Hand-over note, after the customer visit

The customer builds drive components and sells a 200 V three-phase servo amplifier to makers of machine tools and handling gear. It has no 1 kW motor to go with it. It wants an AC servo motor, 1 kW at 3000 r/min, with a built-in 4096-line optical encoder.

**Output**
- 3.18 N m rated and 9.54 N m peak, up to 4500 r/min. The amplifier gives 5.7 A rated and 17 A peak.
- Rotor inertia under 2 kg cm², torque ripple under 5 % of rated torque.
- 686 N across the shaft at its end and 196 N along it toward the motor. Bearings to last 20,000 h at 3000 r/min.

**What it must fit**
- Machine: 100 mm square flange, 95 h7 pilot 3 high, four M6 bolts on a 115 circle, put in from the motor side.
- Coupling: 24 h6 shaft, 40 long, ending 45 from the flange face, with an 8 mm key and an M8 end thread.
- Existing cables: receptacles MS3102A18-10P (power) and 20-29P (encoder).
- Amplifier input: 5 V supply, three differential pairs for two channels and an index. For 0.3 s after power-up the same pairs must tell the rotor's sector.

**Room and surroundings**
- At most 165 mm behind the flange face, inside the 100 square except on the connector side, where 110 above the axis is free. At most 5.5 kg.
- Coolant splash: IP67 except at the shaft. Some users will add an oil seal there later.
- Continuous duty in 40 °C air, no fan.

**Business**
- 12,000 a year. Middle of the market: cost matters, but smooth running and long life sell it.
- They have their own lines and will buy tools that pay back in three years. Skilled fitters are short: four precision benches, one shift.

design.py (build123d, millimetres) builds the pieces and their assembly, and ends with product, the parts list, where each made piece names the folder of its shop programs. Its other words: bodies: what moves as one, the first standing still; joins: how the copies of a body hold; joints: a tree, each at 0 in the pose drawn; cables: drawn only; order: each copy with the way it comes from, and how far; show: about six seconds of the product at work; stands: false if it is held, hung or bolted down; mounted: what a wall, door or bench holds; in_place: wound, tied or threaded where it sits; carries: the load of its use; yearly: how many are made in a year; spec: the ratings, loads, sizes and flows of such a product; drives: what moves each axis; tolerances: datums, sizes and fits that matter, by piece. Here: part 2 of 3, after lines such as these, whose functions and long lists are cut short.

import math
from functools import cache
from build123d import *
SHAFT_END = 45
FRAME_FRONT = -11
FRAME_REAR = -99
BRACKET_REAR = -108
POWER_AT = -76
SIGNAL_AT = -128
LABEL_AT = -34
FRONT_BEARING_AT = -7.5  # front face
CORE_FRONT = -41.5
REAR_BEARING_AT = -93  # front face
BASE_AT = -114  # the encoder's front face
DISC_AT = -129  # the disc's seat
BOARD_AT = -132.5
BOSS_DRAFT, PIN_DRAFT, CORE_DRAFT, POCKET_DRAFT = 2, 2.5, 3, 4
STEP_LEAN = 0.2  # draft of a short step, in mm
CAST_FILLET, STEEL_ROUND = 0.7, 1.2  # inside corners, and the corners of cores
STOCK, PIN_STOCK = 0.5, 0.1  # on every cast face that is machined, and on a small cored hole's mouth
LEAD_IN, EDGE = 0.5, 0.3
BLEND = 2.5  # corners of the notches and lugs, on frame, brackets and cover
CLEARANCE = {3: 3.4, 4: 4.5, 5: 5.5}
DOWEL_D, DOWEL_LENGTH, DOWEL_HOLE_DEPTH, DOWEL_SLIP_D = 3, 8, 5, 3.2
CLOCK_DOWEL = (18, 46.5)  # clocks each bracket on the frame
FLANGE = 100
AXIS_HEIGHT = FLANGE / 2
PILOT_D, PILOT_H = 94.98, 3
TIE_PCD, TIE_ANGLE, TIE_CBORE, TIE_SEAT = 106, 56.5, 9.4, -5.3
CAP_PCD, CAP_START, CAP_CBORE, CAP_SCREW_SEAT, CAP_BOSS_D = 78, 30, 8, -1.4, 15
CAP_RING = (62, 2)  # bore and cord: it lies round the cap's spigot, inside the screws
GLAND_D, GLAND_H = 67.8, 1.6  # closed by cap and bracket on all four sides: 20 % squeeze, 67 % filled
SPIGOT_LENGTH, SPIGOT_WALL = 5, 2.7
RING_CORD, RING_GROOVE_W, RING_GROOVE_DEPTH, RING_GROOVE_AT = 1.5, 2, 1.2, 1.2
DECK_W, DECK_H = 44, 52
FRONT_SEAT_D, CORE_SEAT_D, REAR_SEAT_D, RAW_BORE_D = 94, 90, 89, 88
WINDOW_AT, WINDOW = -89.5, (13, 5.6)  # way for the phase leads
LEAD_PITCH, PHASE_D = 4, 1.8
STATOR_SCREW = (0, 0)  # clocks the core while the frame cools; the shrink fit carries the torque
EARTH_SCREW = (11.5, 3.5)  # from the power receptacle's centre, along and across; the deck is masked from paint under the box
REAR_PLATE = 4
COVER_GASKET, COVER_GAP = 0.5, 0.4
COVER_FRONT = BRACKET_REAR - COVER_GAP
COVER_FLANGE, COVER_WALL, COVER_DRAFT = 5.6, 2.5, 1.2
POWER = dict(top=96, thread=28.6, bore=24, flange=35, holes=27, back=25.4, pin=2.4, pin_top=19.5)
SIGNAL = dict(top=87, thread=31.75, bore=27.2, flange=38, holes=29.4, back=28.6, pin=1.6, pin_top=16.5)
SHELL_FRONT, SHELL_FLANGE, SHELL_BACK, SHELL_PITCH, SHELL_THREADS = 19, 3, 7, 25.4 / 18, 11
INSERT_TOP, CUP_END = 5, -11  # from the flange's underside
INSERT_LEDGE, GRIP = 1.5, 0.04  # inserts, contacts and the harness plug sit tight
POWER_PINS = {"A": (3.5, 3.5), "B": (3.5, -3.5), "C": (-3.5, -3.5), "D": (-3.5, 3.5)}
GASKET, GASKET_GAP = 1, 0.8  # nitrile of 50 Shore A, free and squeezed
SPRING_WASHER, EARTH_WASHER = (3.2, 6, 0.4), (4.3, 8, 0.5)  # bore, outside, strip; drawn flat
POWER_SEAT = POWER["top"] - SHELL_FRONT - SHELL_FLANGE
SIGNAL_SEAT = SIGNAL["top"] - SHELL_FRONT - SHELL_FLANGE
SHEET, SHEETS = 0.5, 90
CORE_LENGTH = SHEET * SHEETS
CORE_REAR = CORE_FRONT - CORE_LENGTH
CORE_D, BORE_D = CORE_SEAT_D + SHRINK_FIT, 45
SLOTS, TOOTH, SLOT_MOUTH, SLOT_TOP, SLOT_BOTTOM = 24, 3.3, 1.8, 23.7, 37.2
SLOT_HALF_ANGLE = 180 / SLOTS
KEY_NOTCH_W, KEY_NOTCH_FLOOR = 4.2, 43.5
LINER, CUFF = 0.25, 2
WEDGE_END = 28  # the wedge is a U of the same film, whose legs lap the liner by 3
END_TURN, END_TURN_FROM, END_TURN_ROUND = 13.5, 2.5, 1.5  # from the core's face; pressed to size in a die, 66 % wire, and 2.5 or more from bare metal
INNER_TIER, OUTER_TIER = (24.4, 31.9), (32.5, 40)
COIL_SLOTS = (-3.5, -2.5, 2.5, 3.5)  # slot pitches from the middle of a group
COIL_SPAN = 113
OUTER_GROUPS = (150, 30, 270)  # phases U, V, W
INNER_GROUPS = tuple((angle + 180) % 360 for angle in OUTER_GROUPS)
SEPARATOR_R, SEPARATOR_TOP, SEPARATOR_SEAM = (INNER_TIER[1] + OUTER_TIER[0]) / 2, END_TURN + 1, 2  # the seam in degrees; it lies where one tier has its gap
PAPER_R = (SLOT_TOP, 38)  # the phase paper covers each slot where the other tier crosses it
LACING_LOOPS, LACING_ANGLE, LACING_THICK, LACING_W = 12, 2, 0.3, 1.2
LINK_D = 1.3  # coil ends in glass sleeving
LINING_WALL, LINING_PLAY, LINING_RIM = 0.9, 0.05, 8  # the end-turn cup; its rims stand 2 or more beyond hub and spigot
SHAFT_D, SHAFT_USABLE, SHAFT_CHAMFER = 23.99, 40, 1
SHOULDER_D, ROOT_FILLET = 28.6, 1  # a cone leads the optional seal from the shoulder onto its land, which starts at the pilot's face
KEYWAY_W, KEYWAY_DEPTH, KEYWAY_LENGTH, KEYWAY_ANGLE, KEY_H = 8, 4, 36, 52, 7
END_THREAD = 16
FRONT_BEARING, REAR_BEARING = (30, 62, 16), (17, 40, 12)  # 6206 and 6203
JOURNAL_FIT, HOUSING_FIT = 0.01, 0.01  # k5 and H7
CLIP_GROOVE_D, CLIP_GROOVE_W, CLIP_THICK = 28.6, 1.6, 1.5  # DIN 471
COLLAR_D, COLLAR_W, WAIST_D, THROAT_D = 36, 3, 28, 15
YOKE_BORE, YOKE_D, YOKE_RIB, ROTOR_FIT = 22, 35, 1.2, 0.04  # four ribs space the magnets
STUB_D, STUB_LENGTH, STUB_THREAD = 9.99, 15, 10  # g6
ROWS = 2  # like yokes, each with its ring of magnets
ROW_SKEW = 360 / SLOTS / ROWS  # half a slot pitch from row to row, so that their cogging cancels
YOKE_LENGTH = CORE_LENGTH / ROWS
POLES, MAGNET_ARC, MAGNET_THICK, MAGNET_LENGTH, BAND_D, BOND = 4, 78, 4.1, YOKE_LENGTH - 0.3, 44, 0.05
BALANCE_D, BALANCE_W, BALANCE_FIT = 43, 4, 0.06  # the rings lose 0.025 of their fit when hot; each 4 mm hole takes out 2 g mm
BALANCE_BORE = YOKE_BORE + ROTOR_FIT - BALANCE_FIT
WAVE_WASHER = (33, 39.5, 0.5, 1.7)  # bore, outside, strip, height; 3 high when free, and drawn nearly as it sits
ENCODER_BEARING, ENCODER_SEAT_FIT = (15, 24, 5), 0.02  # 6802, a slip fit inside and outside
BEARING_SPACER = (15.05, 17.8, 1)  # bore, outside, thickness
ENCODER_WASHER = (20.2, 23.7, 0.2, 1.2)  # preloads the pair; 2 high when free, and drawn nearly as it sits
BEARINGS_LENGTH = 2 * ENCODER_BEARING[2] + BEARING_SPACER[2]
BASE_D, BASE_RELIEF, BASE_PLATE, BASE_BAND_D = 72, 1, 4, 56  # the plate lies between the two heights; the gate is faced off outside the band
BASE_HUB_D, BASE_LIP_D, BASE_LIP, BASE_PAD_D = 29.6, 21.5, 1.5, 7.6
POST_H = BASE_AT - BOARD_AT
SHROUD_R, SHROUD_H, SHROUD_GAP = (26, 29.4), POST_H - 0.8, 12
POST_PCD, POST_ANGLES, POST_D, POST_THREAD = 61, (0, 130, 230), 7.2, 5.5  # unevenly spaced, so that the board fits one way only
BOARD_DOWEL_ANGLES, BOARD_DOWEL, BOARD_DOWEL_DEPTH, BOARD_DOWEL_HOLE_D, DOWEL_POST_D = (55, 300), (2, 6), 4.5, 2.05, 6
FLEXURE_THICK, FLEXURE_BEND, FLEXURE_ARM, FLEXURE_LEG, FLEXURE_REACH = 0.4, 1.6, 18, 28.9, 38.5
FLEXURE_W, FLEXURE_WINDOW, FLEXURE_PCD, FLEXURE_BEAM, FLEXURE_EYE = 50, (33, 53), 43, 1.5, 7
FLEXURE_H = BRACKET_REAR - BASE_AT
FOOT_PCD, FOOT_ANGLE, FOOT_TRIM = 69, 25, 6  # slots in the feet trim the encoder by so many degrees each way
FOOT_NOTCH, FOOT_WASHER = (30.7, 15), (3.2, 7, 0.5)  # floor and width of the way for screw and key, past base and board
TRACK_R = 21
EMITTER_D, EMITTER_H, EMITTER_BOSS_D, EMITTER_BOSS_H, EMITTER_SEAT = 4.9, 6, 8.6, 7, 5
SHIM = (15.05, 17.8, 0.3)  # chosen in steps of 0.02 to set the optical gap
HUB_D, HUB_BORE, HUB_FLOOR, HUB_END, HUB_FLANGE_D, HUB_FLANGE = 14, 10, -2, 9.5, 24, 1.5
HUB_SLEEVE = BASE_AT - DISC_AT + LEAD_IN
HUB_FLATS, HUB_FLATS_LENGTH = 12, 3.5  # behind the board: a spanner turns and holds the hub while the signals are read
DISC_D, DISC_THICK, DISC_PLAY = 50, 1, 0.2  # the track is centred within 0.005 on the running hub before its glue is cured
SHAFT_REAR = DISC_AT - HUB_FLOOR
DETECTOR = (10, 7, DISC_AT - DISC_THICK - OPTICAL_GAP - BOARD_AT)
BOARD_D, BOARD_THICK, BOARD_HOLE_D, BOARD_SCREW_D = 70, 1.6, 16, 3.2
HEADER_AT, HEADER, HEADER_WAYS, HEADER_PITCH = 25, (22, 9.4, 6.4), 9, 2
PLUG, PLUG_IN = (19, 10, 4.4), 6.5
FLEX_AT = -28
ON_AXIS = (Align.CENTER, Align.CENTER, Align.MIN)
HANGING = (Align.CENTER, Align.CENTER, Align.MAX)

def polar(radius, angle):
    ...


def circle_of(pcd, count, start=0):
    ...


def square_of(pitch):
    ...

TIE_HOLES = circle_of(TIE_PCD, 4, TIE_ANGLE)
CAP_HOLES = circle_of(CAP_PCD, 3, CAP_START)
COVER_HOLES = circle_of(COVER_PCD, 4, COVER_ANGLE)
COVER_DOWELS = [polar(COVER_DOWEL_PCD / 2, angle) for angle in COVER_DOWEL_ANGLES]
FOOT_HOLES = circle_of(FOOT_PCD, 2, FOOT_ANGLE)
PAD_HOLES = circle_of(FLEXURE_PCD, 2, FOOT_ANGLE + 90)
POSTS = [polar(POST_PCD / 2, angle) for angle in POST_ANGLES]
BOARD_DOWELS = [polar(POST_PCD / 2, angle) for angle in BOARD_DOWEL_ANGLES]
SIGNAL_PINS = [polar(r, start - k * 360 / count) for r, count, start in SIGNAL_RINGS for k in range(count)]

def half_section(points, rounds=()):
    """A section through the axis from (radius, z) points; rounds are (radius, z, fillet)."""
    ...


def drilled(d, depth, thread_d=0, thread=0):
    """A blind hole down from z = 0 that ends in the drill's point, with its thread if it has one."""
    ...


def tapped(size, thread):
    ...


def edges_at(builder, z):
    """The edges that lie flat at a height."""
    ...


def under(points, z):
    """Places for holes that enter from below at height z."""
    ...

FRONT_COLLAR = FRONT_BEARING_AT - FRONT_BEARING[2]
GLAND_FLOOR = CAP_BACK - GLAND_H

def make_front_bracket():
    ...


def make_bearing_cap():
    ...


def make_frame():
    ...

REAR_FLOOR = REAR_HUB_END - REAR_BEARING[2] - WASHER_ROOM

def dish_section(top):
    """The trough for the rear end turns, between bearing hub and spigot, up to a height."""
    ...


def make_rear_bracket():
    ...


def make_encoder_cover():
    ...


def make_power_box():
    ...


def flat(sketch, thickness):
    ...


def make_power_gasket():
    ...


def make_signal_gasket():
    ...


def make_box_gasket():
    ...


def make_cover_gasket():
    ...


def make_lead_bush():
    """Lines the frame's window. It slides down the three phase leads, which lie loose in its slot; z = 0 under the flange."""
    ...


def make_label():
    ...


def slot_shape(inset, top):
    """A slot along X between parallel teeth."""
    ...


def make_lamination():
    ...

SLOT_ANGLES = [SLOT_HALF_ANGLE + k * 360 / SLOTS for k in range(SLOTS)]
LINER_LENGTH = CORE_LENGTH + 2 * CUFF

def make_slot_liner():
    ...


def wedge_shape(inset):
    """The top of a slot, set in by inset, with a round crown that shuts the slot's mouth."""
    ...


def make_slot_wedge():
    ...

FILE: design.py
def coil_group(tier):
    """Two concentric coils about X, centred on z = 0: four sides in their slots and an end turn at each end."""
    middle = (CORE_LENGTH + END_TURN + END_TURN_FROM) / 2
    with BuildSketch() as sides:
        with Locations(*[Rot(0, 0, k * 360 / SLOTS) for k in COIL_SLOTS]):
            add(slot_shape(LINER, WEDGE_END))
            add(wedge_shape(2 * LINER))
    # beyond the cuffs the sides lean away from the tier that crosses them
    with BuildSketch() as necks:
        add(sides.sketch)
        Circle(tier[1] - LINER, mode=Mode.INTERSECT)
        Circle(tier[0] + LINER, mode=Mode.SUBTRACT)
    with BuildPart() as group:
        extrude(sides.sketch, amount=LINER_LENGTH / 2, both=True)
        extrude(necks.sketch, amount=middle, both=True)
        with BuildSketch(Plane.XZ.rotated((0, 0, -COIL_SPAN / 2))):
            with Locations((sum(tier) / 2, middle), (sum(tier) / 2, -middle)):
                RectangleRounded(tier[1] - tier[0], END_TURN - END_TURN_FROM, END_TURN_ROUND)
        revolve(axis=Axis.Z, revolution_arc=COIL_SPAN)
    return group.part


def make_inner_coil_group():
    return coil_group(INNER_TIER)


def make_outer_coil_group():
    return coil_group(OUTER_TIER)


def slot_of(group, k):
    """The number of the slot in which side k of the coil group at that angle lies."""
    return round((group - SLOT_HALF_ANGLE) * SLOTS / 360 + k) % SLOTS + 1


OUTER_SLOTS = sorted(slot_of(group, k) for group in OUTER_GROUPS for k in COIL_SLOTS)
INNER_SLOTS = sorted(slot_of(group, k) for group in INNER_GROUPS for k in COIL_SLOTS)


def make_phase_paper():
    """Lies on the cuffs, under both tiers. Each tier's coil sides come up through three notches, of four slots each."""
    with BuildSketch() as between_teeth:
        Polygon((0, 0), polar(CORE_D, -2 * 360 / SLOTS), polar(CORE_D, 2 * 360 / SLOTS), align=None)
        offset(amount=-TOOTH / 2, kind=Kind.INTERSECTION)
    with BuildSketch() as paper:
        Circle(PAPER_R[1])
        Circle(PAPER_R[0], mode=Mode.SUBTRACT)
        with Locations(*[Rot(0, 0, angle) for angle in OUTER_GROUPS]):
            add(between_teeth.sketch & Circle(INNER_TIER[1], mode=Mode.PRIVATE), mode=Mode.SUBTRACT)
        with Locations(*[Rot(0, 0, angle) for angle in INNER_GROUPS]):
            add(between_teeth.sketch - Circle(OUTER_TIER[0], mode=Mode.PRIVATE), mode=Mode.SUBTRACT)
        fillet(paper.vertices(), 0.5)
    return flat(paper.sketch, LINER)


def make_phase_separator():
    """A band of film that stands on the phase paper, between the two tiers; z = 0 on the core's face."""
    with BuildPart() as separator:
        with BuildSketch(Plane.XZ.rotated((0, 0, SEPARATOR_SEAM / 2))):
            with Locations((SEPARATOR_R, CUFF + LINER)):
                Rectangle(LINER, SEPARATOR_TOP - CUFF - LINER, align=(Align.CENTER, Align.MIN))
        revolve(axis=Axis.Z, revolution_arc=360 - SEPARATOR_SEAM)
    return separator.part


def lacing_loop(grow):
    """The section that a loop of the lacing holds: the phase paper, both tiers, and the links that lie on them."""
    inner, outer, low, high = INNER_TIER[0] - grow, OUTER_TIER[1] + grow, CUFF - grow, END_TURN + LINK_D + BOND + grow
    shoulder = END_TURN - END_TURN_ROUND / 2 + grow / 2
    corners = [(outer, low), (outer, shoulder), (outer - high + shoulder, high), (inner + high - shoulder, high), (inner, shoulder)]
    heel = (PAPER_R[0] - BOND - grow, low)
    return half_section([heel, *corners], [(*heel, BOND + grow), *[(*p, END_TURN_ROUND - LACING_THICK + grow) for p in corners]])


def make_lacing():
    """Flat cord, chain-stitched round the end turns at every second tooth; z = 0 on the core's face."""
    with BuildPart() as loop:
        revolve(lacing_loop(LACING_THICK), Axis.Z, LACING_ANGLE)
        revolve(lacing_loop(0), Axis.Z, LACING_ANGLE, mode=Mode.SUBTRACT)
    with BuildPart() as lacing:
        with BuildSketch(Plane.XY.offset((END_TURN + END_TURN_FROM - LACING_W) / 2)):
            Circle(OUTER_TIER[1] + LACING_THICK)
            Circle(OUTER_TIER[1], mode=Mode.SUBTRACT)
        extrude(amount=LACING_W)
        with PolarLocations(0, LACING_LOOPS, 180 / LACING_LOOPS - LACING_ANGLE / 2):
            add(loop.part)
    return lacing.part


def lining(inset):
    """The rear bracket's trough as a solid, set in by inset, up to the cup's rim."""
    with BuildPart() as trough:
        revolve(offset(dish_section(2 * LINING_RIM), -inset, mode=Mode.PRIVATE), Axis.Z)
        split(bisect_by=Plane.XY.offset(LINING_RIM), keep=Keep.BOTTOM)
    return trough.part


def make_end_turn_cup():
    """Lines the rear bracket's trough; z = 0 on the bracket's seat."""
    with BuildPart() as cup:
        add(lining(LINING_PLAY))
        add(lining(LINING_PLAY + LINING_WALL), mode=Mode.SUBTRACT)
    return cup.part


# ---------------------------------------------------------------- rotor

YOKE_SEAT_FROM = CORE_FRONT + BALANCE_W
REAR_JOURNAL_END = REAR_BEARING_AT - REAR_BEARING[2] - 1
SHOULDER_AT = SHAFT_END - SHAFT_USABLE
# diameter, front station, rear station, and the chamfer at the open end: across, along
SHAFT_FRONT_STEPS = [
    (SHAFT_D, SHAFT_END, SHOULDER_AT, SHAFT_CHAMFER, SHAFT_CHAMFER),
    (FRONT_BEARING[0] + JOURNAL_FIT, SHOULDER_AT, FRONT_COLLAR, (FRONT_BEARING[0] - SHOULDER_D) / 2, SHOULDER_AT - PILOT_H),
    (COLLAR_D, FRONT_COLLAR, FRONT_COLLAR - COLLAR_W, LEAD_IN, LEAD_IN),
]
# the same from the rear end
SHAFT_REAR_STEPS = [
    (STUB_D, SHAFT_REAR, SHAFT_REAR + STUB_LENGTH, LEAD_IN, LEAD_IN),
    (THROAT_D, SHAFT_REAR + STUB_LENGTH, REAR_JOURNAL_END, LEAD_IN, LEAD_IN),
    (REAR_BEARING[0] + JOURNAL_FIT, REAR_JOURNAL_END, REAR_BEARING_AT, LEAD_IN, LEAD_IN),
    (YOKE_BORE + ROTOR_FIT, REAR_BEARING_AT, YOKE_SEAT_FROM, EDGE, SHAFT_CHAMFER),
    (WAIST_D, YOKE_SEAT_FROM, FRONT_COLLAR - COLLAR_W, LEAD_IN, LEAD_IN),
]


def stepped(steps):
    """The (radius, z) points of a row of steps, from the shaft's end inward."""
    return [p for d, start, end, across, along in steps for p in ((d / 2 - across, start), (d / 2, start + math.copysign(along, end - start)), (d / 2, end))]


def make_shaft():
    with BuildPart() as shaft:
        revolve(half_section([(0, SHAFT_END), *stepped(SHAFT_FRONT_STEPS), *stepped(SHAFT_REAR_STEPS)[::-1], (0, SHAFT_REAR)], [(SHAFT_D / 2, SHOULDER_AT, ROOT_FILLET)]), Axis.Z)
        with BuildSketch(Plane.XY.offset(FRONT_BEARING_AT)):
            Circle(COLLAR_D / 2)
            Circle(CLIP_GROOVE_D / 2, mode=Mode.SUBTRACT)
        extrude(amount=CLIP_GROOVE_W, mode=Mode.SUBTRACT)
        with BuildSketch(Plane.XZ.offset(KEYWAY_DEPTH - SHAFT_D / 2)):
            with Locations((0, SHAFT_END)):
                SlotOverall(2 * KEYWAY_LENGTH, KEYWAY_W, rotation=90)
        extrude(amount=-KEYWAY_DEPTH, mode=Mode.SUBTRACT)
        with Locations((0, 0, SHAFT_END)):
            add(tapped(8, END_THREAD), mode=Mode.SUBTRACT)
            Cone(0, 8 / 2 + LEAD_IN, (8 / 2 + LEAD_IN) * math.sqrt(3), align=HANGING, mode=Mode.SUBTRACT)
        with Locations(*under([(0, 0)], SHAFT_REAR)):
            add(tapped(4, STUB_THREAD), mode=Mode.SUBTRACT)
            Cone(0, 4 / 2 + LEAD_IN, (4 / 2 + LEAD_IN) * math.sqrt(3), align=HANGING, mode=Mode.SUBTRACT)
    return shaft.part


def make_shaft_key():
    """DIN 6885 A, lying on its bottom with its length along Y."""
    with BuildPart() as key:
        with BuildSketch():
            SlotOverall(KEYWAY_LENGTH, KEYWAY_W, rotation=90)
        extrude(amount=KEY_H)
        chamfer([*edges_at(key, 0), *edges_at(key, KEY_H)], EDGE)
    return key.part


def sleeve(bore, outside, length, edge=0):
    with BuildPart() as ring:
        with BuildSketch():
            Circle(outside / 2)
            Circle(bore / 2, mode=Mode.SUBTRACT)
        extrude(amount=length)
        if edge:
            chamfer(ring.edges().filter_by(GeomType.CIRCLE), edge)
    return ring.part


def yoke_outline():
    """A round seat with a rib between each two magnets; their flanks leave room for the glue."""
    half = 180 / POLES - MAGNET_ARC / 2 - math.degrees(2 * BOND / YOKE_D)
    with BuildSketch() as outline:
        for pole in range(POLES):
            rib = (pole + 0.5) * 360 / POLES
            Polygon((0, 0), polar(YOKE_D, rib - half), polar(YOKE_D, rib + half), align=None)
        Circle(YOKE_D / 2 + YOKE_RIB, mode=Mode.INTERSECT)
        Circle(YOKE_D / 2)
    return outline.sketch


YOKE_BORE_PROFILE = [(YOKE_BORE / 2 + LEAD_IN, YOKE_LENGTH), (YOKE_BORE / 2, YOKE_LENGTH - LEAD_IN), (YOKE_BORE / 2, 0)]


def make_rotor_yoke():
    with BuildPart() as yoke:
        extrude(yoke_outline(), amount=YOKE_LENGTH, dir=(0, 0, 1))
        revolve(half_section([(0, YOKE_LENGTH), *YOKE_BORE_PROFILE, (0, 0)]), Axis.Z, mode=Mode.SUBTRACT)
    return yoke.part


def make_balance_ring():
    return sleeve(BALANCE_BORE, BALANCE_D, BALANCE_W, EDGE)


def make_magnet():
    with BuildPart() as magnet:
        with BuildSketch(Plane.XZ.rotated((0, 0, -MAGNET_ARC / 2))):
            with Locations((YOKE_D / 2 + BOND, 0)):
                Rectangle(MAGNET_THICK - BOND, MAGNET_LENGTH, align=(Align.MIN, Align.CENTER))
        revolve(axis=Axis.Z, revolution_arc=MAGNET_ARC)
    return magnet.part


def make_magnet_band():
    return sleeve(YOKE_D + 2 * MAGNET_THICK + BOND, BAND_D, CORE_LENGTH)


def races(size):
    """A bearing's pitch radius, its balls' radius and the height of its shoulders from the pitch circle."""
    bore, outside, _ = size
    return (bore + outside) / 4, 0.15 * (outside - bore), 0.09 * (outside - bore)


def inner_ring(size):
    pitch, ball, shoulder = races(size)
    with BuildPart() as ring:
        add(sleeve(size[0], 2 * (pitch - shoulder), size[2], EDGE))
        with Locations((0, 0, size[2] / 2)):
            Torus(pitch, ball + 0.02, mode=Mode.SUBTRACT)
    return ring.part


def outer_ring(size):
    """The outer ring with its two seals, which lie a little below its faces."""
    pitch, ball, shoulder = races(size)
    lip, rim, outside, width = pitch - shoulder + 0.25, pitch + shoulder, size[1] / 2, size[2]
    side = [(rim, 1.2), (lip, 1.2), (lip, 0.4), (rim, 0.4), (rim, 0), (outside - LEAD_IN, 0), (outside, LEAD_IN)]
    with BuildPart() as ring:
        revolve(half_section([*side, *[(r, width - z) for r, z in side[::-1]]]), Axis.Z)
        with Locations((0, 0, width / 2)):
            Torus(pitch, ball)  # the row of balls in its cage
    return ring.part


def make_circlip():
    with BuildSketch() as clip:
        with Locations((0, -0.7)):
            Circle(CLIP_GROOVE_D / 2 + 2.8)
        with Locations((0, CLIP_GROOVE_D / 2 + 2)):
            RectangleRounded(12, 5.5, 2)
            with GridLocations(7, 0, 2, 1):
                Circle(1, mode=Mode.SUBTRACT)
            Rectangle(2, 10, mode=Mode.SUBTRACT)
        Circle(CLIP_GROOVE_D / 2, mode=Mode.SUBTRACT)
    return flat(clip.sketch, CLIP_THICK)


def wave_washer(bore, outside, strip, height):
    rise = (height - strip) / 2
    rims = [Spline(*[(*polar(d / 2, a), rise * (1 + math.cos(math.radians(3 * a)))) for a in range(0, 360, 15)], periodic=True).edge() for d in (bore, outside)]
    with BuildPart() as washer:
        add(Solid.extrude(Face.make_surface_from_curves(*rims), (0, 0, strip)))
    return washer.part


# ---------------------------------------------------------------- encoder, built with Z to the rear

EMITTER_AT = (0, -TRACK_R)


ENCODER_SEAT_R = (ENCODER_BEARING[1] + ENCODER_SEAT_FIT) / 2
BASE_HUB_END = BEARINGS_LENGTH + BASE_LIP
BASE_BORE_PROFILE = [(ENCODER_SEAT_R + EDGE, 0), (ENCODER_SEAT_R, EDGE), (ENCODER_SEAT_R, BEARINGS_LENGTH), (BASE_LIP_D / 2, BEARINGS_LENGTH), (BASE_LIP_D / 2, BASE_HUB_END + 1)]
BASE_BAND = BASE_RELIEF + STOCK


def foot_notches():
    with BuildSketch() as notches:
        with PolarLocations(FOOT_NOTCH[0], 2, FOOT_ANGLE):
            RectangleRounded(FOOT_NOTCH[1], FOOT_NOTCH[1], BLEND, align=(Align.MIN, Align.CENTER))
    return notches.sketch


@cache
def encoder_base_casting():
    with BuildPart() as casting:
        with BuildSketch(Plane.XY.offset(BASE_RELIEF)):
            Circle(BASE_D / 2)
        extrude(amount=BASE_PLATE - BASE_RELIEF, taper=CORE_DRAFT)
        # the shroud round the disc, open where the emitter's strip leaves
        with BuildSketch(Plane.XY.offset(BASE_PLATE)):
            Circle(SHROUD_R[1])
            Circle(SHROUD_R[0], mode=Mode.SUBTRACT)
            Rectangle(SHROUD_GAP, BASE_D, align=(Align.CENTER, Align.MAX), mode=Mode.SUBTRACT)
        extrude(amount=SHROUD_H - BASE_PLATE, taper=CORE_DRAFT)
        with BuildSketch(Plane.XY.offset(BASE_PLATE)):
            with Locations(*POSTS):
                Circle(POST_D / 2)
            with Locations(*BOARD_DOWELS):
                Circle(DOWEL_POST_D / 2)
        extrude(amount=POST_H + STOCK - BASE_PLATE, taper=BOSS_DRAFT)
        with BuildSketch(Plane.XY.offset(BASE_PLATE)):
            with Locations(EMITTER_AT):
                Circle(EMITTER_BOSS_D / 2)
        extrude(amount=EMITTER_BOSS_H - BASE_PLATE, taper=POCKET_DRAFT)
        with BuildSketch(Plane.XY.offset(BASE_PLATE)):
            Circle(BASE_HUB_D / 2)
        extrude(amount=BASE_HUB_END - BASE_PLATE, taper=BOSS_DRAFT)
        fillet(edges_at(casting, BASE_PLATE).sort_by(SortBy.LENGTH)[:-1], CAST_FILLET)
        # in front, the hub's nose and two pads for the flexure, which bends freely between them
        with BuildSketch(Plane.XY.offset(BASE_RELIEF)):
            Circle(BASE_HUB_D / 2)
            with Locations(*PAD_HOLES):
                Circle(BASE_PAD_D / 2)
        extrude(amount=-BASE_RELIEF - STOCK, taper=POCKET_DRAFT)
        with BuildSketch(Plane.XY.offset(BASE_PLATE)):
            add(foot_notches())
        extrude(amount=BASE_RELIEF - BASE_PLATE, taper=CORE_DRAFT, mode=Mode.SUBTRACT)
        bore, hole = ENCODER_BEARING[1] / 2 - STOCK, BASE_LIP_D / 2 - STOCK
        corner = (bore - STEP_LEAN, BEARINGS_LENGTH - STOCK)
        revolve(half_section([(0, -STOCK), (bore + STEP_LEAN, -STOCK), corner, (hole, corner[1]), (hole - STEP_LEAN, BASE_HUB_END), (0, BASE_HUB_END)], [(*corner, CAST_FILLET)]), Axis.Z, mode=Mode.SUBTRACT)
    return casting.part


def make_encoder_base():
    band = [(BASE_D, BASE_BAND), (BASE_BAND_D / 2, BASE_BAND), (BASE_BAND_D / 2 - BASE_BAND, 0)]
    with BuildPart() as base:
        add(encoder_base_casting())
        revolve(half_section([*BASE_BORE_PROFILE, (BASE_LIP_D / 2, POST_H), (BASE_D, POST_H), *band]), Axis.Z, mode=Mode.INTERSECT)
        with Locations(*PAD_HOLES):
            Hole(3 / 2)
        with Locations(*[(x, y, POST_H) for x, y in POSTS]):
            add(tapped(3, POST_THREAD), mode=Mode.SUBTRACT)
        with Locations(*[(x, y, POST_H) for x, y in BOARD_DOWELS]):
            add(drilled(BOARD_DOWEL[0], BOARD_DOWEL_DEPTH + LEAD_IN), mode=Mode.SUBTRACT)
        with Locations((*EMITTER_AT, EMITTER_SEAT)):
            Cylinder((EMITTER_D + 2 * BOND) / 2, EMITTER_H, align=ON_AXIS, mode=Mode.SUBTRACT)
    return base.part


def flexure_plan(spread=0):
    """The flexure from above, with its arms along X; spread moves each foot out, as in the blank."""
    corner, eyes = math.sqrt(FLEXURE_REACH**2 - (FLEXURE_ARM / 2) ** 2) + spread, circle_of(FLEXURE_PCD, 2, 90)
    with BuildSketch() as plan:
        with BuildLine():
            for side in (1, -1):
                ThreePointArc((side * corner, -FLEXURE_ARM / 2), (side * (FLEXURE_REACH + spread), 0), (side * corner, FLEXURE_ARM / 2))
                Line((-corner, side * FLEXURE_ARM / 2), (corner, side * FLEXURE_ARM / 2))
        make_face()
        add(Circle(BASE_D / 2, mode=Mode.PRIVATE) & Rectangle(FLEXURE_W, BASE_D + 1, mode=Mode.PRIVATE))
        Rectangle(*FLEXURE_WINDOW, mode=Mode.SUBTRACT)
        with Locations(*eyes):
            Rectangle(FLEXURE_WINDOW[0], FLEXURE_BEAM)
            Circle(FLEXURE_EYE / 2)
        fillet(plan.vertices(), 1)
        with Locations(*eyes):
            Circle(CLEARANCE[3] / 2, mode=Mode.SUBTRACT)
        for angle in (0, 180):
            with BuildLine(mode=Mode.PRIVATE) as trim:
                CenterArc(polar(spread, angle), FOOT_PCD / 2, angle - FOOT_TRIM, 2 * FOOT_TRIM)
            SlotArc(trim.edge(), CLEARANCE[3], mode=Mode.SUBTRACT)
    return plan.sketch


def make_flexure():
    """A spring-steel frame that keeps the encoder base from turning, and is the only metal between it and the rear bracket. Its legs give along X, its beams along Y and Z."""
    t, inner, outer = FLEXURE_THICK, FLEXURE_BEND, FLEXURE_BEND + FLEXURE_THICK
    corners = [(FLEXURE_LEG, FLEXURE_H, outer), (FLEXURE_LEG, t, inner), (FLEXURE_LEG - t, 0, outer), (FLEXURE_LEG - t, FLEXURE_H - t, inner)]
    upper = [(FLEXURE_LEG, FLEXURE_H), (FLEXURE_LEG, t), (FLANGE, t)]
    lower = [(FLANGE, 0), (FLEXURE_LEG - t, 0), (FLEXURE_LEG - t, FLEXURE_H - t)]
    side = [*upper, *lower]
    with BuildPart() as flexure:
        extrude(half_section([*side, *[(-x, z) for x, z in side[::-1]]], [(way * x, z, r) for x, z, r in corners for way in (1, -1)]), amount=BASE_D, both=True)
        extrude(flexure_plan(), amount=2 * FLEXURE_H, both=True, mode=Mode.INTERSECT)
    return flexure.part


HUB_SHOULDER = DISC_AT - BASE_AT + BEARINGS_LENGTH + SHIM[2]
HUB_JOURNAL_R = (ENCODER_BEARING[0] - ENCODER_SEAT_FIT) / 2
HUB_PROFILE = [(HUB_JOURNAL_R - EDGE, -HUB_SLEEVE), (HUB_JOURNAL_R, EDGE - HUB_SLEEVE), (HUB_JOURNAL_R, HUB_SHOULDER), (SHIM[1] / 2, HUB_SHOULDER), (SHIM[1] / 2, -HUB_FLANGE), (HUB_FLANGE_D / 2, -HUB_FLANGE),
               (HUB_FLANGE_D / 2, 0), (HUB_D / 2, 0), (HUB_D / 2, HUB_END - EDGE), (HUB_D / 2 - EDGE, HUB_END)]
HUB_BORE_PROFILE = [(HUB_BORE / 2 + EDGE, -HUB_SLEEVE), (HUB_BORE / 2, EDGE - HUB_SLEEVE), (HUB_BORE / 2, HUB_FLOOR), (CLEARANCE[4] / 2, HUB_FLOOR), (CLEARANCE[4] / 2, HUB_END)]


def make_disc_hub():
    with BuildPart() as hub:
        revolve(half_section([*HUB_PROFILE, *HUB_BORE_PROFILE[::-1]]), Axis.Z)
        with BuildSketch(Plane.XY.offset(HUB_END)):
            with PolarLocations(HUB_FLATS / 2, 2):
                Rectangle(HUB_D, HUB_D, align=(Align.MIN, Align.CENTER))
        extrude(amount=-HUB_FLATS_LENGTH, mode=Mode.SUBTRACT)
    return hub.part


def make_code_disc():
    return sleeve(HUB_D + 2 * DISC_PLAY, DISC_D, DISC_THICK)


def make_emitter():
    with BuildPart() as emitter:
        Cylinder(EMITTER_D / 2, EMITTER_H, align=ON_AXIS)
        fillet(emitter.edges().sort_by(Axis.Z)[-1], 1.5)
        with Locations((0, -EMITTER_D / 2, EMITTER_H / 2)):
            Box(3, 3, 0.6)
    return emitter.part


def make_detector():
    with BuildPart() as detector:
        Box(*DETECTOR[:2], DETECTOR[2] - 1, align=HANGING)
        Box(DETECTOR[0] - 3, DETECTOR[1] - 2, DETECTOR[2], align=HANGING)
    return detector.part


def board_outline():
    with BuildSketch() as outline:
        Circle(BOARD_D / 2)
        add(foot_notches(), mode=Mode.SUBTRACT)
        Circle(BOARD_HOLE_D / 2, mode=Mode.SUBTRACT)
    return outline.sketch


def make_encoder_board():
    with BuildSketch() as board:
        add(board_outline())
        with Locations(*POSTS):
            Circle(BOARD_SCREW_D / 2, mode=Mode.SUBTRACT)
        with Locations(*BOARD_DOWELS):
            Circle(BOARD_DOWEL_HOLE_D / 2, mode=Mode.SUBTRACT)
    return flat(board.sketch, BOARD_THICK)


PLUG_AT, PLUG_KEY = HEADER[1] / 2 - PLUG_IN, 6  # the plug's nose, from the header's middle
LYING = (Align.CENTER, Align.MIN, Align.CENTER)


def make_header():
    """Side entry, with its mouth toward +Y; the slot in its roof keys the plug."""
    with BuildPart() as header:
        Box(*HEADER, align=ON_AXIS)
        with Locations((0, PLUG_AT, HEADER[2] / 2)):
            Box(*PLUG, align=LYING, mode=Mode.SUBTRACT)
            with Locations((0, 0, HEADER[2] / 2)):
                Box(PLUG_KEY + 0.4, PLUG[1], HEADER[2] / 2, align=LYING, mode=Mode.SUBTRACT)
    return header.part


def make_plug():
    with BuildPart() as plug:
        Box(PLUG[0] + GRIP, PLUG[1], PLUG[2] + GRIP, align=LYING)
        with Locations((0, 0, PLUG[2] / 2)):
            Box(PLUG_KEY, PLUG[1], HEADER[2] - PLUG[2], align=LYING)
    return plug.part


# ---------------------------------------------------------------- receptacles and fasteners


def receptacle_shell(shell):
    """z = 0 under the flange."""
    r, top, depth = shell["thread"] / 2, SHELL_FLANGE + SHELL_FRONT, 0.55 * SHELL_PITCH
    first = top - 1.5 - SHELL_THREADS * SHELL_PITCH
    thread = [p for k in range(SHELL_THREADS) for z in [first + k * SHELL_PITCH] for p in ((r - depth, z), (r, z + 0.42 * SHELL_PITCH), (r, z + 0.58 * SHELL_PITCH))]
    with BuildPart() as body:
        with BuildSketch():
            RectangleRounded(shell["flange"], shell["flange"], 4)
            with Locations(*square_of(shell["holes"])):
                Circle(3.2 / 2, mode=Mode.SUBTRACT)
        extrude(amount=SHELL_FLANGE)
        revolve(half_section([(0, -SHELL_BACK), (shell["back"] / 2, -SHELL_BACK), (shell["back"] / 2, 1), (r - depth, 1), *thread, (r - depth, top - 1.5), (r - depth, top - 0.4), (r - depth - 0.4, top), (0, top)]), Axis.Z)
        with Locations((0, 0, INSERT_TOP)):
            Cylinder(shell["bore"] / 2, top, align=ON_AXIS, mode=Mode.SUBTRACT)
        Hole(shell["bore"] / 2 - INSERT_LEDGE)
        with Locations((0, shell["bore"] / 2 - 0.3, INSERT_TOP)):
            Box(1.8, 1.8, top - INSERT_TOP - 1.5, align=ON_AXIS)  # polarising key
    return body.part


def receptacle_insert(shell, pins):
    with BuildSketch(Plane.XY.offset(-SHELL_BACK)) as face:
        Circle(shell["bore"] / 2 - INSERT_LEDGE + GRIP / 2)
        with Locations(*pins):
            Circle((shell["pin"] - GRIP) / 2, mode=Mode.SUBTRACT)
    return flat(face.sketch, SHELL_BACK + INSERT_TOP)


def contact(shell):
    r = shell["pin"] / 2
    with BuildPart() as pin:
        with Locations((0, 0, CUP_END)):
            Cylinder(r, shell["pin_top"] - CUP_END, align=ON_AXIS)
        fillet(pin.edges().sort_by(Axis.Z)[-1], 0.9 * r)
        with Locations((0, 0, CUP_END)):
            Cylinder(r + 0.4, -SHELL_BACK - CUP_END, align=ON_AXIS)  # solder cup
    return pin.part


def shank(d, length):
    tip = 0.12 * d
    return [(0, -length), (d / 2 - tip, -length), (d / 2, tip - length), (d / 2, 0)]


def socket_screw(d, length):
    head, key = {3: (5.5, 2.5), 4: (7, 3), 5: (8.5, 4)}[d]
    with BuildPart() as screw:
        revolve(half_section([*shank(d, length), (head / 2, 0), (head / 2, 0.9 * d), (head / 2 - 0.1 * d, d), (0, d)]), Axis.Z)
        with BuildSketch(Plane.XY.offset(d)):
            RegularPolygon(key / 2, 6, major_radius=False)
        extrude(amount=-0.55 * d, mode=Mode.SUBTRACT)
    return screw.part


def pan_screw(d, length):
    head, height = {3: (5.6, 2.4), 4: (8, 3.1)}[d]
    with BuildPart() as screw:
        revolve(half_section([*shank(d, length), (head / 2, 0), (head / 2, height), (0, height)], [(head / 2, height, 0.55 * height)]), Axis.Z)
        with BuildSketch(Plane.XY.offset(height)):
            Rectangle(d, d / 4)
            Rectangle(d / 4, d)
        extrude(amount=-0.55 * height, mode=Mode.SUBTRACT)
    return screw.part


def set_screw(d, length):
    with BuildPart() as screw:
        revolve(half_section([*shank(d, length), (0, 0)]), Axis.Z)
        with BuildSketch():
            RegularPolygon(d / 4, 6, major_radius=False)
        extrude(amount=-0.78 * d, mode=Mode.SUBTRACT)
    return screw.part


def o_ring(bore, cord):
    with BuildPart() as ring:
        Torus((bore + cord) / 2, cord / 2)
    return ring.part


def dowel_pin(d, length):
    with BuildPart() as dowel:
        Cylinder(d / 2, length, align=ON_AXIS)
        chamfer(dowel.edges().filter_by(GeomType.CIRCLE), 0.1 * d)
    return dowel.part


LUG_THICK, LUG_NECK, LUG_BARREL_D, LUG_BARREL, LUG_BEND = 0.8, 5.4, 3.2, 4, 45


def make_earth_terminal():
    """A ring terminal M4 whose barrel is bent up."""
    with BuildPart() as lug:
        with BuildSketch():
            Circle(4)
            Rectangle(LUG_NECK + LUG_BARREL_D / 2, 3, align=(Align.MIN, Align.CENTER))
            Circle(4.3 / 2, mode=Mode.SUBTRACT)
        extrude(amount=LUG_THICK)
        with Locations(Location((LUG_NECK, 0, LUG_BARREL_D / 2), (0, LUG_BEND, 0))):
            Cylinder(LUG_BARREL_D / 2, LUG_BARREL, align=ON_AXIS)
    return lug.part


# ---------------------------------------------------------------- places

AXIS = Plane(origin=(0, 0, AXIS_HEIGHT), x_dir=(0, 1, 0), z_dir=(1, 0, 0)).location


def at(station, x=0, y=0, turn=0):
    """Z along the shaft toward the load."""
    return AXIS * Location((x, y, station), (0, 0, turn))


def back(station, x=0, y=0, turn=0):
    """Z along the shaft toward the rear; x and y as the encoder's pieces are built."""
    return AXIS * Location((0, 0, station), (0, 180, 0)) * Location((x, y, 0), (0, 0, turn))


def above(station, height, x=0, y=0, turn=0):
    """Z up, at a height above the shaft."""
    return Location((station + x, y, AXIS_HEIGHT + height), (0, 0, turn))


CORE_MIDDLE = CORE_FRONT - CORE_LENGTH / 2
YOKE_PLACES = [(CORE_FRONT - (row + 1) * YOKE_LENGTH, KEYWAY_ANGLE + row * ROW_SKEW) for row in range(ROWS)]
MAGNET_PLACES = [(station + YOKE_LENGTH / 2, turn + pole * 360 / POLES) for station, turn in YOKE_PLACES for pole in range(POLES)]
BOARD_TOP = BOARD_AT - BOARD_THICK
SQUEEZE = (GASKET - GASKET_GAP) / 2
RING_AT = RING_GROOVE_AT + RING_GROOVE_W / 2
SPIGOT_LAND_AT = SPIGOT_LENGTH - 2 * LEAD_IN
LUG_TURN, STATOR_SCREW_LENGTH = -90, 8

if __name__ == "__main__":
    lamination, liner, wedge, yoke, magnet = make_lamination(), make_slot_liner(), make_slot_wedge(), make_rotor_yoke(), make_magnet()
    inner_group, outer_group, balance_ring, dowel = make_inner_coil_group(), make_outer_coil_group(), make_balance_ring(), dowel_pin(DOWEL_D, DOWEL_LENGTH)

    tie_screw, cap_screw, cover_screw, base_screw = socket_screw(5, 16), socket_screw(4, 8), socket_screw(4, 12), socket_screw(3, 5)
    paper, separator, lacing, board_dowel = make_phase_paper(), make_phase_separator(), make_lacing(), dowel_pin(*BOARD_DOWEL)
    flexure_screw, foot_washer, encoder_inner, encoder_outer = pan_screw(3, 5), sleeve(*FOOT_WASHER), inner_ring(ENCODER_BEARING), outer_ring(ENCODER_BEARING)
    core_ends, encoder_bearings = (at(CORE_FRONT), back(CORE_REAR)), (back(BASE_AT - BEARINGS_LENGTH + ENCODER_BEARING[2]), back(BASE_AT))
    power_screw, signal_screw, board_screw = pan_screw(3, 30), pan_screw(3, 8), pan_screw(3, 6)
    power_contact, signal_contact, spring_washer = contact(POWER), contact(SIGNAL), sleeve(*SPRING_WASHER)
    shell_screws = [(POWER_AT, POWER_SEAT + SHELL_FLANGE, *p) for p in square_of(POWER["holes"])] + [(SIGNAL_AT, SIGNAL_SEAT + SHELL_FLANGE, *p) for p in square_of(SIGNAL["holes"])]
    assembly = Compound(children=[
        at(FRAME_FRONT) * make_frame(),  # Frame-1
        at(0) * make_front_bracket(),  # Front bracket-1
        at(0) * make_bearing_cap(),  # Bearing cap-1
        at(FRAME_REAR) * make_rear_bracket(),  # Rear bracket-1
        at(COVER_FRONT) * make_encoder_cover(),  # Encoder cover-1
        at((BRACKET_REAR + COVER_FRONT - COVER_GASKET) / 2) * make_cover_gasket(),  # Cover gasket-1
        above(LABEL_AT, DECK_H) * make_label(),  # Label-1
        at(GLAND_FLOOR + GLAND_H / 2) * o_ring(*CAP_RING),  # Cap O-ring-1
        at(FRAME_FRONT - RING_AT) * o_ring(FRONT_SEAT_D - 2 * RING_CORD, RING_CORD),  # Front O-ring-1
        at(FRAME_REAR + RING_AT) * o_ring(REAR_SEAT_D - 2 * RING_CORD, RING_CORD),  # Rear O-ring-1
        *[at(TIE_SEAT, *p) * tie_screw for p in TIE_HOLES],  # Flange screw
        *[back(FRAME_REAR - REAR_PLATE, -x, y) * tie_screw for x, y in TIE_HOLES],  # Rear screw
        *[back(COVER_FRONT - COVER_FLANGE, -x, y) * cover_screw for x, y in COVER_HOLES],  # Cover screw
        *[at(z - DOWEL_LENGTH / 2, *p) * dowel for z, p in [(FRAME_FRONT, CLOCK_DOWEL), (FRAME_REAR, CLOCK_DOWEL), *[(BRACKET_REAR, p) for p in COVER_DOWELS]]],  # Dowel
        *[at(CORE_REAR + k * SHEET) * lamination for k in range(SHEETS)],  # Lamination
        *[at(CORE_REAR - CUFF, turn=a) * liner for a in SLOT_ANGLES],  # Slot liner
        *[at(CORE_REAR - CUFF, turn=a) * wedge for a in SLOT_ANGLES],  # Slot wedge
        *[at(CORE_MIDDLE, turn=a) * inner_group for a in INNER_GROUPS],  # Inner coil group
        *[at(CORE_MIDDLE, turn=a) * outer_group for a in OUTER_GROUPS],  # Outer coil group
        *[end * Pos(0, 0, CUFF) * paper for end in core_ends],  # Phase paper
        *[end * Rot(0, 0, INNER_GROUPS[0]) * separator for end in core_ends],  # Phase separator
        *[end * lacing for end in core_ends],  # Lacing
        at(FRAME_REAR) * make_end_turn_cup(),  # End-turn cup-1
        at(0, turn=KEYWAY_ANGLE) * make_shaft(),  # Shaft-1
        at(0, turn=KEYWAY_ANGLE) * Location((0, SHAFT_D / 2 - KEYWAY_DEPTH, SHAFT_END - KEYWAY_LENGTH / 2), (-90, 0, 0)) * make_shaft_key(),  # Shaft key-1
        *[at(z, turn=a) * yoke for z, a in YOKE_PLACES],  # Rotor yoke
        *[at(z) * balance_ring for z in (CORE_FRONT, CORE_REAR - BALANCE_W)],  # Balance ring
        *[at(z, turn=a) * magnet for z, a in MAGNET_PLACES],  # Magnet
        at(CORE_REAR) * make_magnet_band(),  # Magnet band-1
        at(FRONT_COLLAR) * inner_ring(FRONT_BEARING),  # Front bearing inner ring-1
        at(FRONT_COLLAR) * outer_ring(FRONT_BEARING),  # Front bearing outer ring-1
        back(REAR_BEARING_AT) * inner_ring(REAR_BEARING),  # Rear bearing inner ring-1
        back(REAR_BEARING_AT) * outer_ring(REAR_BEARING),  # Rear bearing outer ring-1
        at(FRONT_BEARING_AT) * make_circlip(),  # Circlip-1
        at(FRAME_REAR + REAR_FLOOR) * wave_washer(*WAVE_WASHER),  # Wave washer-1
        *[at(CAP_SCREW_SEAT, *p) * cap_screw for p in CAP_HOLES],  # Cap screw
        back(BRACKET_REAR, turn=FOOT_ANGLE) * make_flexure(),  # Flexure-1
        *[back(BRACKET_REAR - FLEXURE_THICK, *p) * foot_washer for p in FOOT_HOLES],  # Foot washer
        *[back(BRACKET_REAR - FLEXURE_THICK - FOOT_WASHER[2], *p) * base_screw for p in FOOT_HOLES],  # Base screw
        *[at(BASE_AT + FLEXURE_THICK, -x, y) * flexure_screw for x, y in PAD_HOLES],  # Flexure screw
        back(BASE_AT) * make_encoder_base(),  # Encoder base-1
        *[place * encoder_inner for place in encoder_bearings],  # Encoder bearing inner ring
        *[place * encoder_outer for place in encoder_bearings],  # Encoder bearing outer ring
        back(BASE_AT - ENCODER_BEARING[2]) * sleeve(*BEARING_SPACER),  # Bearing spacer-1
        back(BASE_AT - ENCODER_BEARING[2] + ENCODER_WASHER[3] - BEARING_SPACER[2]) * wave_washer(*ENCODER_WASHER),  # Encoder wave washer-1
        back(BASE_AT - EMITTER_SEAT, *EMITTER_AT) * make_emitter(),  # Emitter-1
        *[back(BOARD_AT + BOARD_DOWEL_DEPTH, *p) * board_dowel for p in BOARD_DOWELS],  # Board dowel
        back(BASE_AT - BEARINGS_LENGTH) * sleeve(*SHIM),  # Hub shim-1
        back(DISC_AT) * make_disc_hub(),  # Disc hub-1
        back(DISC_AT) * make_code_disc(),  # Code disc-1
        back(DISC_AT - HUB_END) * socket_screw(4, 20),  # Hub screw-1
        back(BOARD_AT) * make_encoder_board(),  # Encoder board-1
        back(BOARD_AT, *EMITTER_AT) * make_detector(),  # Detector-1
        back(BOARD_TOP, 0, HEADER_AT) * make_header(),  # Header-1
        back(BOARD_TOP - HEADER[2] / 2, 0, HEADER_AT + PLUG_AT) * make_plug(),  # Harness plug-1
        *[back(BOARD_TOP, *p) * board_screw for p in POSTS],  # Board screw
        above(POWER_AT, DECK_H - SQUEEZE) * make_box_gasket(),  # Box gasket-1
        above(POWER_AT, DECK_H + GASKET_GAP) * make_power_box(),  # Power box-1
        above(POWER_AT, POWER_SEAT - GASKET + SQUEEZE) * make_power_gasket(),  # Power gasket-1
        above(POWER_AT, POWER_SEAT) * receptacle_shell(POWER),  # Power receptacle-1
        above(POWER_AT, POWER_SEAT) * receptacle_insert(POWER, POWER_PINS.values()),  # Power insert-1
        *[above(POWER_AT, POWER_SEAT, *p) * power_contact for p in POWER_PINS.values()],  # Power contact
        above(SIGNAL_AT, SIGNAL_SEAT - GASKET + SQUEEZE) * make_signal_gasket(),  # Signal gasket-1
        above(SIGNAL_AT, SIGNAL_SEAT) * receptacle_shell(SIGNAL),  # Signal receptacle-1
        above(SIGNAL_AT, SIGNAL_SEAT) * receptacle_insert(SIGNAL, SIGNAL_PINS),  # Signal insert-1
        *[above(SIGNAL_AT, SIGNAL_SEAT, *p) * signal_contact for p in SIGNAL_PINS],  # Signal contact
        *[above(*p) * spring_washer for p in shell_screws],  # Spring washer
        *[above(*p) * Pos(0, 0, SPRING_WASHER[2]) * power_screw for p in shell_screws[:4]],  # Power screw
        *[above(*p) * Pos(0, 0, SPRING_WASHER[2]) * signal_screw for p in shell_screws[4:]],  # Signal screw
        above(POWER_AT, DECK_H, *EARTH_SCREW, LUG_TURN) * make_earth_terminal(),  # Earth terminal-1
        above(POWER_AT, DECK_H + LUG_THICK, *EARTH_SCREW) * sleeve(*EARTH_WASHER),  # Earth washer-1
        above(POWER_AT, DECK_H + LUG_THICK + EARTH_WASHER[2], *EARTH_SCREW) * pan_screw(4, 6),  # Earth screw-1
        above(POWER_AT, KEY_NOTCH_FLOOR + STATOR_SCREW_LENGTH, *STATOR_SCREW) * set_screw(4, STATOR_SCREW_LENGTH),  # Stator screw-1
        above(WINDOW_AT, DECK_H, turn=90) * make_lead_bush(),  # Lead bush-1
    ])


# ---------------------------------------------------------------- wiring


def world(x, y, station):
    return Vector(station, x, AXIS_HEIGHT + y)


def cable(d, colour, points):
    return {"d": d, "finish": colour, "through": [["housing", [round(v, 2) for v in p], [round(v, 3) for v in way]] for p, way in points]}


def lead(d, colour, corners, bend):
    """A wire along straight runs between corners (x, y, station), bent to a radius at each."""
    corners = [world(*c) for c in corners]
    ways = [(b - a).normalized() for a, b in zip(corners, corners[1:])]
    points = [(corners[0], ways[0])]
    for corner, before, after in zip(corners[1:], ways, ways[1:]):
        half = math.radians(before.get_angle(after)) / 2
        reach = bend * math.tan(half)
        points += [(corner - before * reach, before), (corner + (after - before).normalized() * bend * (1 / math.cos(half) - 1), (before + after).normalized()), (corner + after * reach, after)]
    return cable(d, colour, [*points, (corners[-1], ways[-1])])


def link(colour, points):
    """A sleeved link on the rear end turns, through (radius, angle, lift) points."""
    places = [world(*polar(r, angle), CORE_REAR - END_TURN - lift) for r, angle, lift in points]
    return cable(LINK_D, colour, [(p, (places[min(k + 1, len(places) - 1)] - places[max(k - 1, 0)]).normalized()) for k, p in enumerate(places)])


SIGNAL_D, STRIP_D, STRIP_PITCH = 1.1, 0.3, 2.4
PHASE_BEND, SIGNAL_BEND, STRIP_BEND = 5.6, 3.5, 1.2
INNER_R, OUTER_R = sum(INNER_TIER) / 2, sum(OUTER_TIER) / 2
STAR_R, RING_R = INNER_TIER[0] + 2.4, OUTER_TIER[1] + 1.9  # where the star links and the phase leads run round
# All six groups are wound alike. Each is entered at START and left at FINISH, in degrees from its middle.
# A phase runs from its pin through its outer group, its link and its inner group to the star point.
START, FINISH = (COIL_SLOTS[k] * 360 / SLOTS for k in (0, -1))
# The power leads lie in loops in the box, so that the receptacle lifts 18 mm for soldering.
# For each pin: the height of the first corner, the loop's corners (along, across, height), and the height of the corner under the cup.
LOOPS = {
    "A": (62.8, [(-7.5, 10.9, 59.9), (-1.7, 11.9, 56.5), (2.7, 5.6, 56.8)], 61.3),
    "B": (56.5, [(-14, 7.5, 65), (10, 13.5, 61)], 52.5),
    "C": (59.3, [(3.1, 1.3, 65.7), (16.7, -5.1, 60.6), (5, -4.2, 54.9)], 50.5),
    "D": (60.5, [(-12.5, -11.5, 64.5), (-7.5, -3.5, 53.5)], 56.5),
}
# The harness is soldered and sleeved to its receptacle on the bench. It folds once in the tower, which lets the cover stand 50 off
# for plugging; no lead is long enough to reach the hub.
HARNESS_LOW = 37.5  # height of its lower run
# The leads cross in the upper run. For pins A to J: its height, and the station of the turn.
HARNESS_FOLDS = ((49, -118), (49, -116), (49, -111), (50.5, -109), (47, -113), (47, -114), (50.5, -112), (46.5, -114), (45.5, -114))


def power_lead(colour, pin, first):
    (along, across), (_, loop, last) = POWER_PINS[pin], LOOPS[pin]
    corners = [(c, height, POWER_AT + a) for a, c, height in [*loop, (along, across, last), (along, across, POWER_SEAT + CUP_END)]]
    return lead(PHASE_D, colour, [*first, *corners], PHASE_BEND)


def phase_lead(colour, pin, group, x):
    """From the start of an outer group, round the end turns to the window, and up through the bush at x."""
    start = (group + START + 90) % 360 - 90
    if x:
        end = 90 - math.copysign(20, x)
        steps = math.ceil(abs(end - start) / 7)
        run = [polar(OUTER_TIER[1] + 0.3, start), *[polar(RING_R, start + (end - start) * k / steps) for k in range(1, steps + 1)], (x, RING_R - 0.6)]
    else:
        run = [polar(OUTER_R - 1.5, group - COIL_SPAN / 2), (x, OUTER_TIER[1] - 1)]
    return power_lead(colour, pin, [(*p, WINDOW_AT) for p in [*run, (x, LOOPS[pin][0])]])


def phase_link(colour, group):
    """From the finish of an outer group, over the separator, to the start of the inner group opposite."""
    start, end, lying = group + FINISH, group + 180 + START, LINK_D / 2
    over = SEPARATOR_TOP - END_TURN + lying + BOND
    path = [(OUTER_R, 0, 0), (OUTER_R, 0.1, lying), (OUTER_R, 0.3, lying), (SEPARATOR_R, 0.5, over), (INNER_R + 0.6, 0.7, lying), (INNER_R + 0.6, 0.9, lying), (INNER_R + 0.6, 1, 0)]
    return link(colour, [(r, start + t * (end - start), lift) for r, t, lift in path])


def star_link(group):
    """From the finish of one inner group to the finish of the next."""
    return link("yellow plastic", [(STAR_R, group + FINISH + 10 * k, LINK_D / 2 if 0 < k < 12 else 0) for k in range(13)])


def earth_lead():
    """From the terminal's barrel, which points up at LUG_BEND and across the deck."""
    out, up = polar(LUG_BARREL, 90 - LUG_BEND)
    x, y, station, first = EARTH_SCREW[1] - LUG_NECK - out, DECK_H + LUG_BARREL_D / 2 + up, POWER_AT + EARTH_SCREW[0], LOOPS["D"][0]
    return power_lead("green plastic", "D", [(x, y, station), (x - (first - y) * out / up, first, station)])


def signal_lead(way, colour):
    """Way 0 joins the header's pin 1 to the receptacle's pin A."""
    x, (along, across), (high, turn) = (way - HEADER_WAYS // 2) * HEADER_PITCH, SIGNAL_PINS[way], HARNESS_FOLDS[way]
    plug, cup, low = BOARD_TOP - HEADER[2] / 2, SIGNAL_AT + along, HARNESS_LOW
    fold = [(x, HEADER_AT + PLUG_AT + PLUG[1], plug), (x, low, plug), (x, low, turn), (x, high, turn)]
    return lead(SIGNAL_D, colour + " plastic", [*fold, (across, high, cup), (across, SIGNAL_SEAT + CUP_END, cup)], SIGNAL_BEND)


def emitter_strip(x):
    """One of the strip's two tracks, from the emitter to its pad on the board."""
    low, outside, high = BASE_AT - EMITTER_SEAT - EMITTER_H / 2, -BOARD_D / 2 - 1.6, BOARD_TOP - 1.8
    return lead(STRIP_D, "#c8781e plastic", [(x, -TRACK_R - EMITTER_D / 2 - 1.5, low), (x, outside, low), (x, outside, high), (x, FLEX_AT - 5, high), (x, FLEX_AT, BOARD_TOP)], STRIP_BEND)


def copies(name, count, first=1):
    return [f"{name}-{k}" for k in range(first, first + count)]


def made(folder, material, finish, **more):
    return {"folder": folder, "material": material, "finish": finish, **more}


def bought(name, material, finish, grams, **more):
    return {"bought": name, "material": material, "finish": finish, "grams": grams, **more}


def put(names, way=None, travel=20):
    step = {"put": [names] if isinstance(names, str) else names}
    return {**step, "from": way, "travel": travel} if way else step


FRONT, REAR, TOP = [1, 0, 0], [-1, 0, 0], [0, 0, 1]
BLACK, OLIVE = "#1c1c20 paint", "#4a4d38 paint"
FRONT_BEARING_NAME = "deep-groove ball bearing 6206-2RS, 30 x 62 x 16"
POWER_NAME = "power receptacle MS3102A18-10P, 4 pins, 500 V 23 A"
SIGNAL_NAME = "signal receptacle MS3102A20-29P, 17 pins"
COIL_NAME = "enamelled copper wire 0.9 mm grade 2 class F, motor winding 200 V 5.7 A, two coils of 36 turns"
LAMINATIONS, LINERS, WEDGES = copies("Lamination", SHEETS), copies("Slot liner", SLOTS), copies("Slot wedge", SLOTS)
YOKES, MAGNETS = copies("Rotor yoke", ROWS), copies("Magnet", ROWS * POLES)
LOCKED = [("Flange screw", 4, "Frame-1"), ("Rear screw", 4, "Frame-1"), ("Stator screw", 1, "Frame-1"), ("Cap screw", 3, "Front bracket-1"),
          ("Cover screw", 4, "Rear bracket-1"), ("Base screw", 2, "Rear bracket-1"), ("Flexure screw", 2, "Encoder base-1"), ("Board screw", 3, "Encoder base-1")]
ENCODER_INNERS, ENCODER_OUTERS = copies("Encoder bearing inner ring", 2), copies("Encoder bearing outer ring", 2)
PAPERS, SEPARATORS, LACINGS = copies("Phase paper", 2), copies("Phase separator", 2), copies("Lacing", 2)
COIL_GROUPS = [*zip(copies("Inner coil group", 3), INNER_GROUPS), *zip(copies("Outer coil group", 3), OUTER_GROUPS)]

product = {
    "name": "AC servo motor, 1 kW, 100 mm flange",
    "yearly": 12000,
    "pieces": {
        "Frame": made("frame", "aluminium 6063-T6", BLACK),
        "Front bracket": made("front_bracket", "aluminium A380", "aluminium"),
        "Bearing cap": made("bearing_cap", "aluminium A380", "aluminium"),
        "Rear bracket": made("rear_bracket", "aluminium A380", BLACK),
        "Encoder cover": made("encoder_cover", "aluminium A380", BLACK),
        "Power box": made("power_box", "aluminium A380", BLACK),
        "Encoder base": made("encoder_base", "aluminium A380", "aluminium"),
        "Lamination": made("lamination", "electrical steel M400-50A", "steel"),
        "Slot liner": made("slot_liner", "PET", "#eee6cf plastic"),  # liner, wedge, paper and separator are class F laminate, aramid paper on both sides of this film
        "Slot wedge": made("slot_wedge", "PET", "#eee6cf plastic", flexible=True),
        "Phase paper": made("phase_paper", "PET", "#eee6cf plastic", flexible=True),
        "Phase separator": made("phase_separator", "PET", "#eee6cf plastic", flexible=True),
        "End-turn cup": made("end_turn_cup", "PPS-GF40", "#b9a27c plastic"),
        "Flexure": made("flexure", "stainless spring steel 301", "stainless steel", flexible=True),
        "Shaft": made("shaft", "steel C45", "steel"),  # the optional seal's land is induction-hardened to 55 HRC before grinding
        "Rotor yoke": made("rotor_yoke", "sintered steel", "steel"),
        "Balance ring": made("balance_ring", "aluminium 6061-T6", "aluminium"),
        "Disc hub": made("disc_hub", "brass C360", "brass"),
        "Encoder board": made("encoder_board", "FR4", "green"),
        "Cover gasket": made("cover_gasket", "rubber NBR", "black rubber"),
        "Box gasket": made("box_gasket", "rubber NBR", "black rubber"),
        "Power gasket": made("power_gasket", "rubber NBR", "black rubber"),
        "Signal gasket": made("signal_gasket", "rubber NBR", "black rubber"),
        "Lead bush": made("lead_bush", "rubber FKM", "black rubber"),
        "Label": made("label", "PET", "white plastic"),
        "Inner coil group": bought(COIL_NAME + ", inner tier", "copper", "copper", 95),
        "Outer coil group": bought(COIL_NAME + ", outer tier", "copper", "copper", 110),
        "Lacing": bought("flat polyester lacing cord 1.2 x 0.3, class F", "polyester cord", "#f2efe4 plastic", 0.5, flexible=True),
        "Magnet": bought("NdFeB arc magnet N45SH, nickel plated, parallel orientation, 43.2 x 35.1 x 22.2, 78 degrees", "steel", "nickel", 18.1),
        "Magnet band": bought("aramid roving in epoxy, wound 0.4 thick", "aramid", "#c9a83a plastic", 3, flexible=True),  # limp only while it is wound, and stiff once cured
        # All four bearings are ordered sealed (2RS), with urea grease and seals rated to 150 C.
        "Front bearing inner ring": bought(FRONT_BEARING_NAME, "bearing steel 100Cr6", "steel", 60),
        "Front bearing outer ring": bought(FRONT_BEARING_NAME, "bearing steel 100Cr6", "steel", 140),
        "Rear bearing inner ring": {"bought": "BEARING 6203", "grams": 18},
        "Rear bearing outer ring": {"bought": "BEARING 6203", "grams": 47},
        "Encoder bearing inner ring": {"bought": "BEARING 6802", "grams": 2.5},
        "Encoder bearing outer ring": {"bought": "BEARING 6802", "grams": 4.5},
        "Encoder wave washer": bought("wave spring washer 23.7 x 20.2 x 0.2 for bearing 6802, 2 free, 25 N at 1", "spring steel", "blackened steel", 0.2, flexible=True),
        "Circlip": bought("circlip DIN 471 30 x 1.5", "spring steel", "blackened steel", 3.3, flexible=True),
        "Shaft key": bought("parallel key DIN 6885 A 8 x 7 x 36", "steel C45", "steel", 15),
        "Wave washer": bought("wave spring washer 39.5 x 33 x 0.5 for bearing 6203, 3 free, 105 N at 1.5", "spring steel", "blackened steel", 1.5, flexible=True),
        "Cap O-ring": {"bought": "ORING 62x2", "material": "rubber NBR", "finish": "black rubber"},
        "Front O-ring": {"bought": "ORING 91x1.5", "material": "rubber NBR", "finish": "black rubber"},
        "Rear O-ring": {"bought": "ORING 86x1.5", "material": "rubber NBR", "finish": "black rubber"},
        "Code disc": bought("encoder code disc, chrome on glass, 4096 lines, index and U, V, W tracks for four poles, 50 x 14.4 x 1", "glass", "chrome", 4.5),
        "Emitter": bought("infrared LED 850 nm with collimating lens on a flexible strip, 1.5 V 23 mA, 125 C", "glass", "nickel", 0.4),
        "Detector": bought("twelve-cell photo IC with phase mask and amplifiers, 5 V, 125 C", "glass", "black plastic", 0.4),
        "Header": bought("wire-to-board connector Molex DuraClik 502352-0900, pin header, 9 ways, 3 A, 125 C", "PPS-GF40", "white plastic", 1.3),
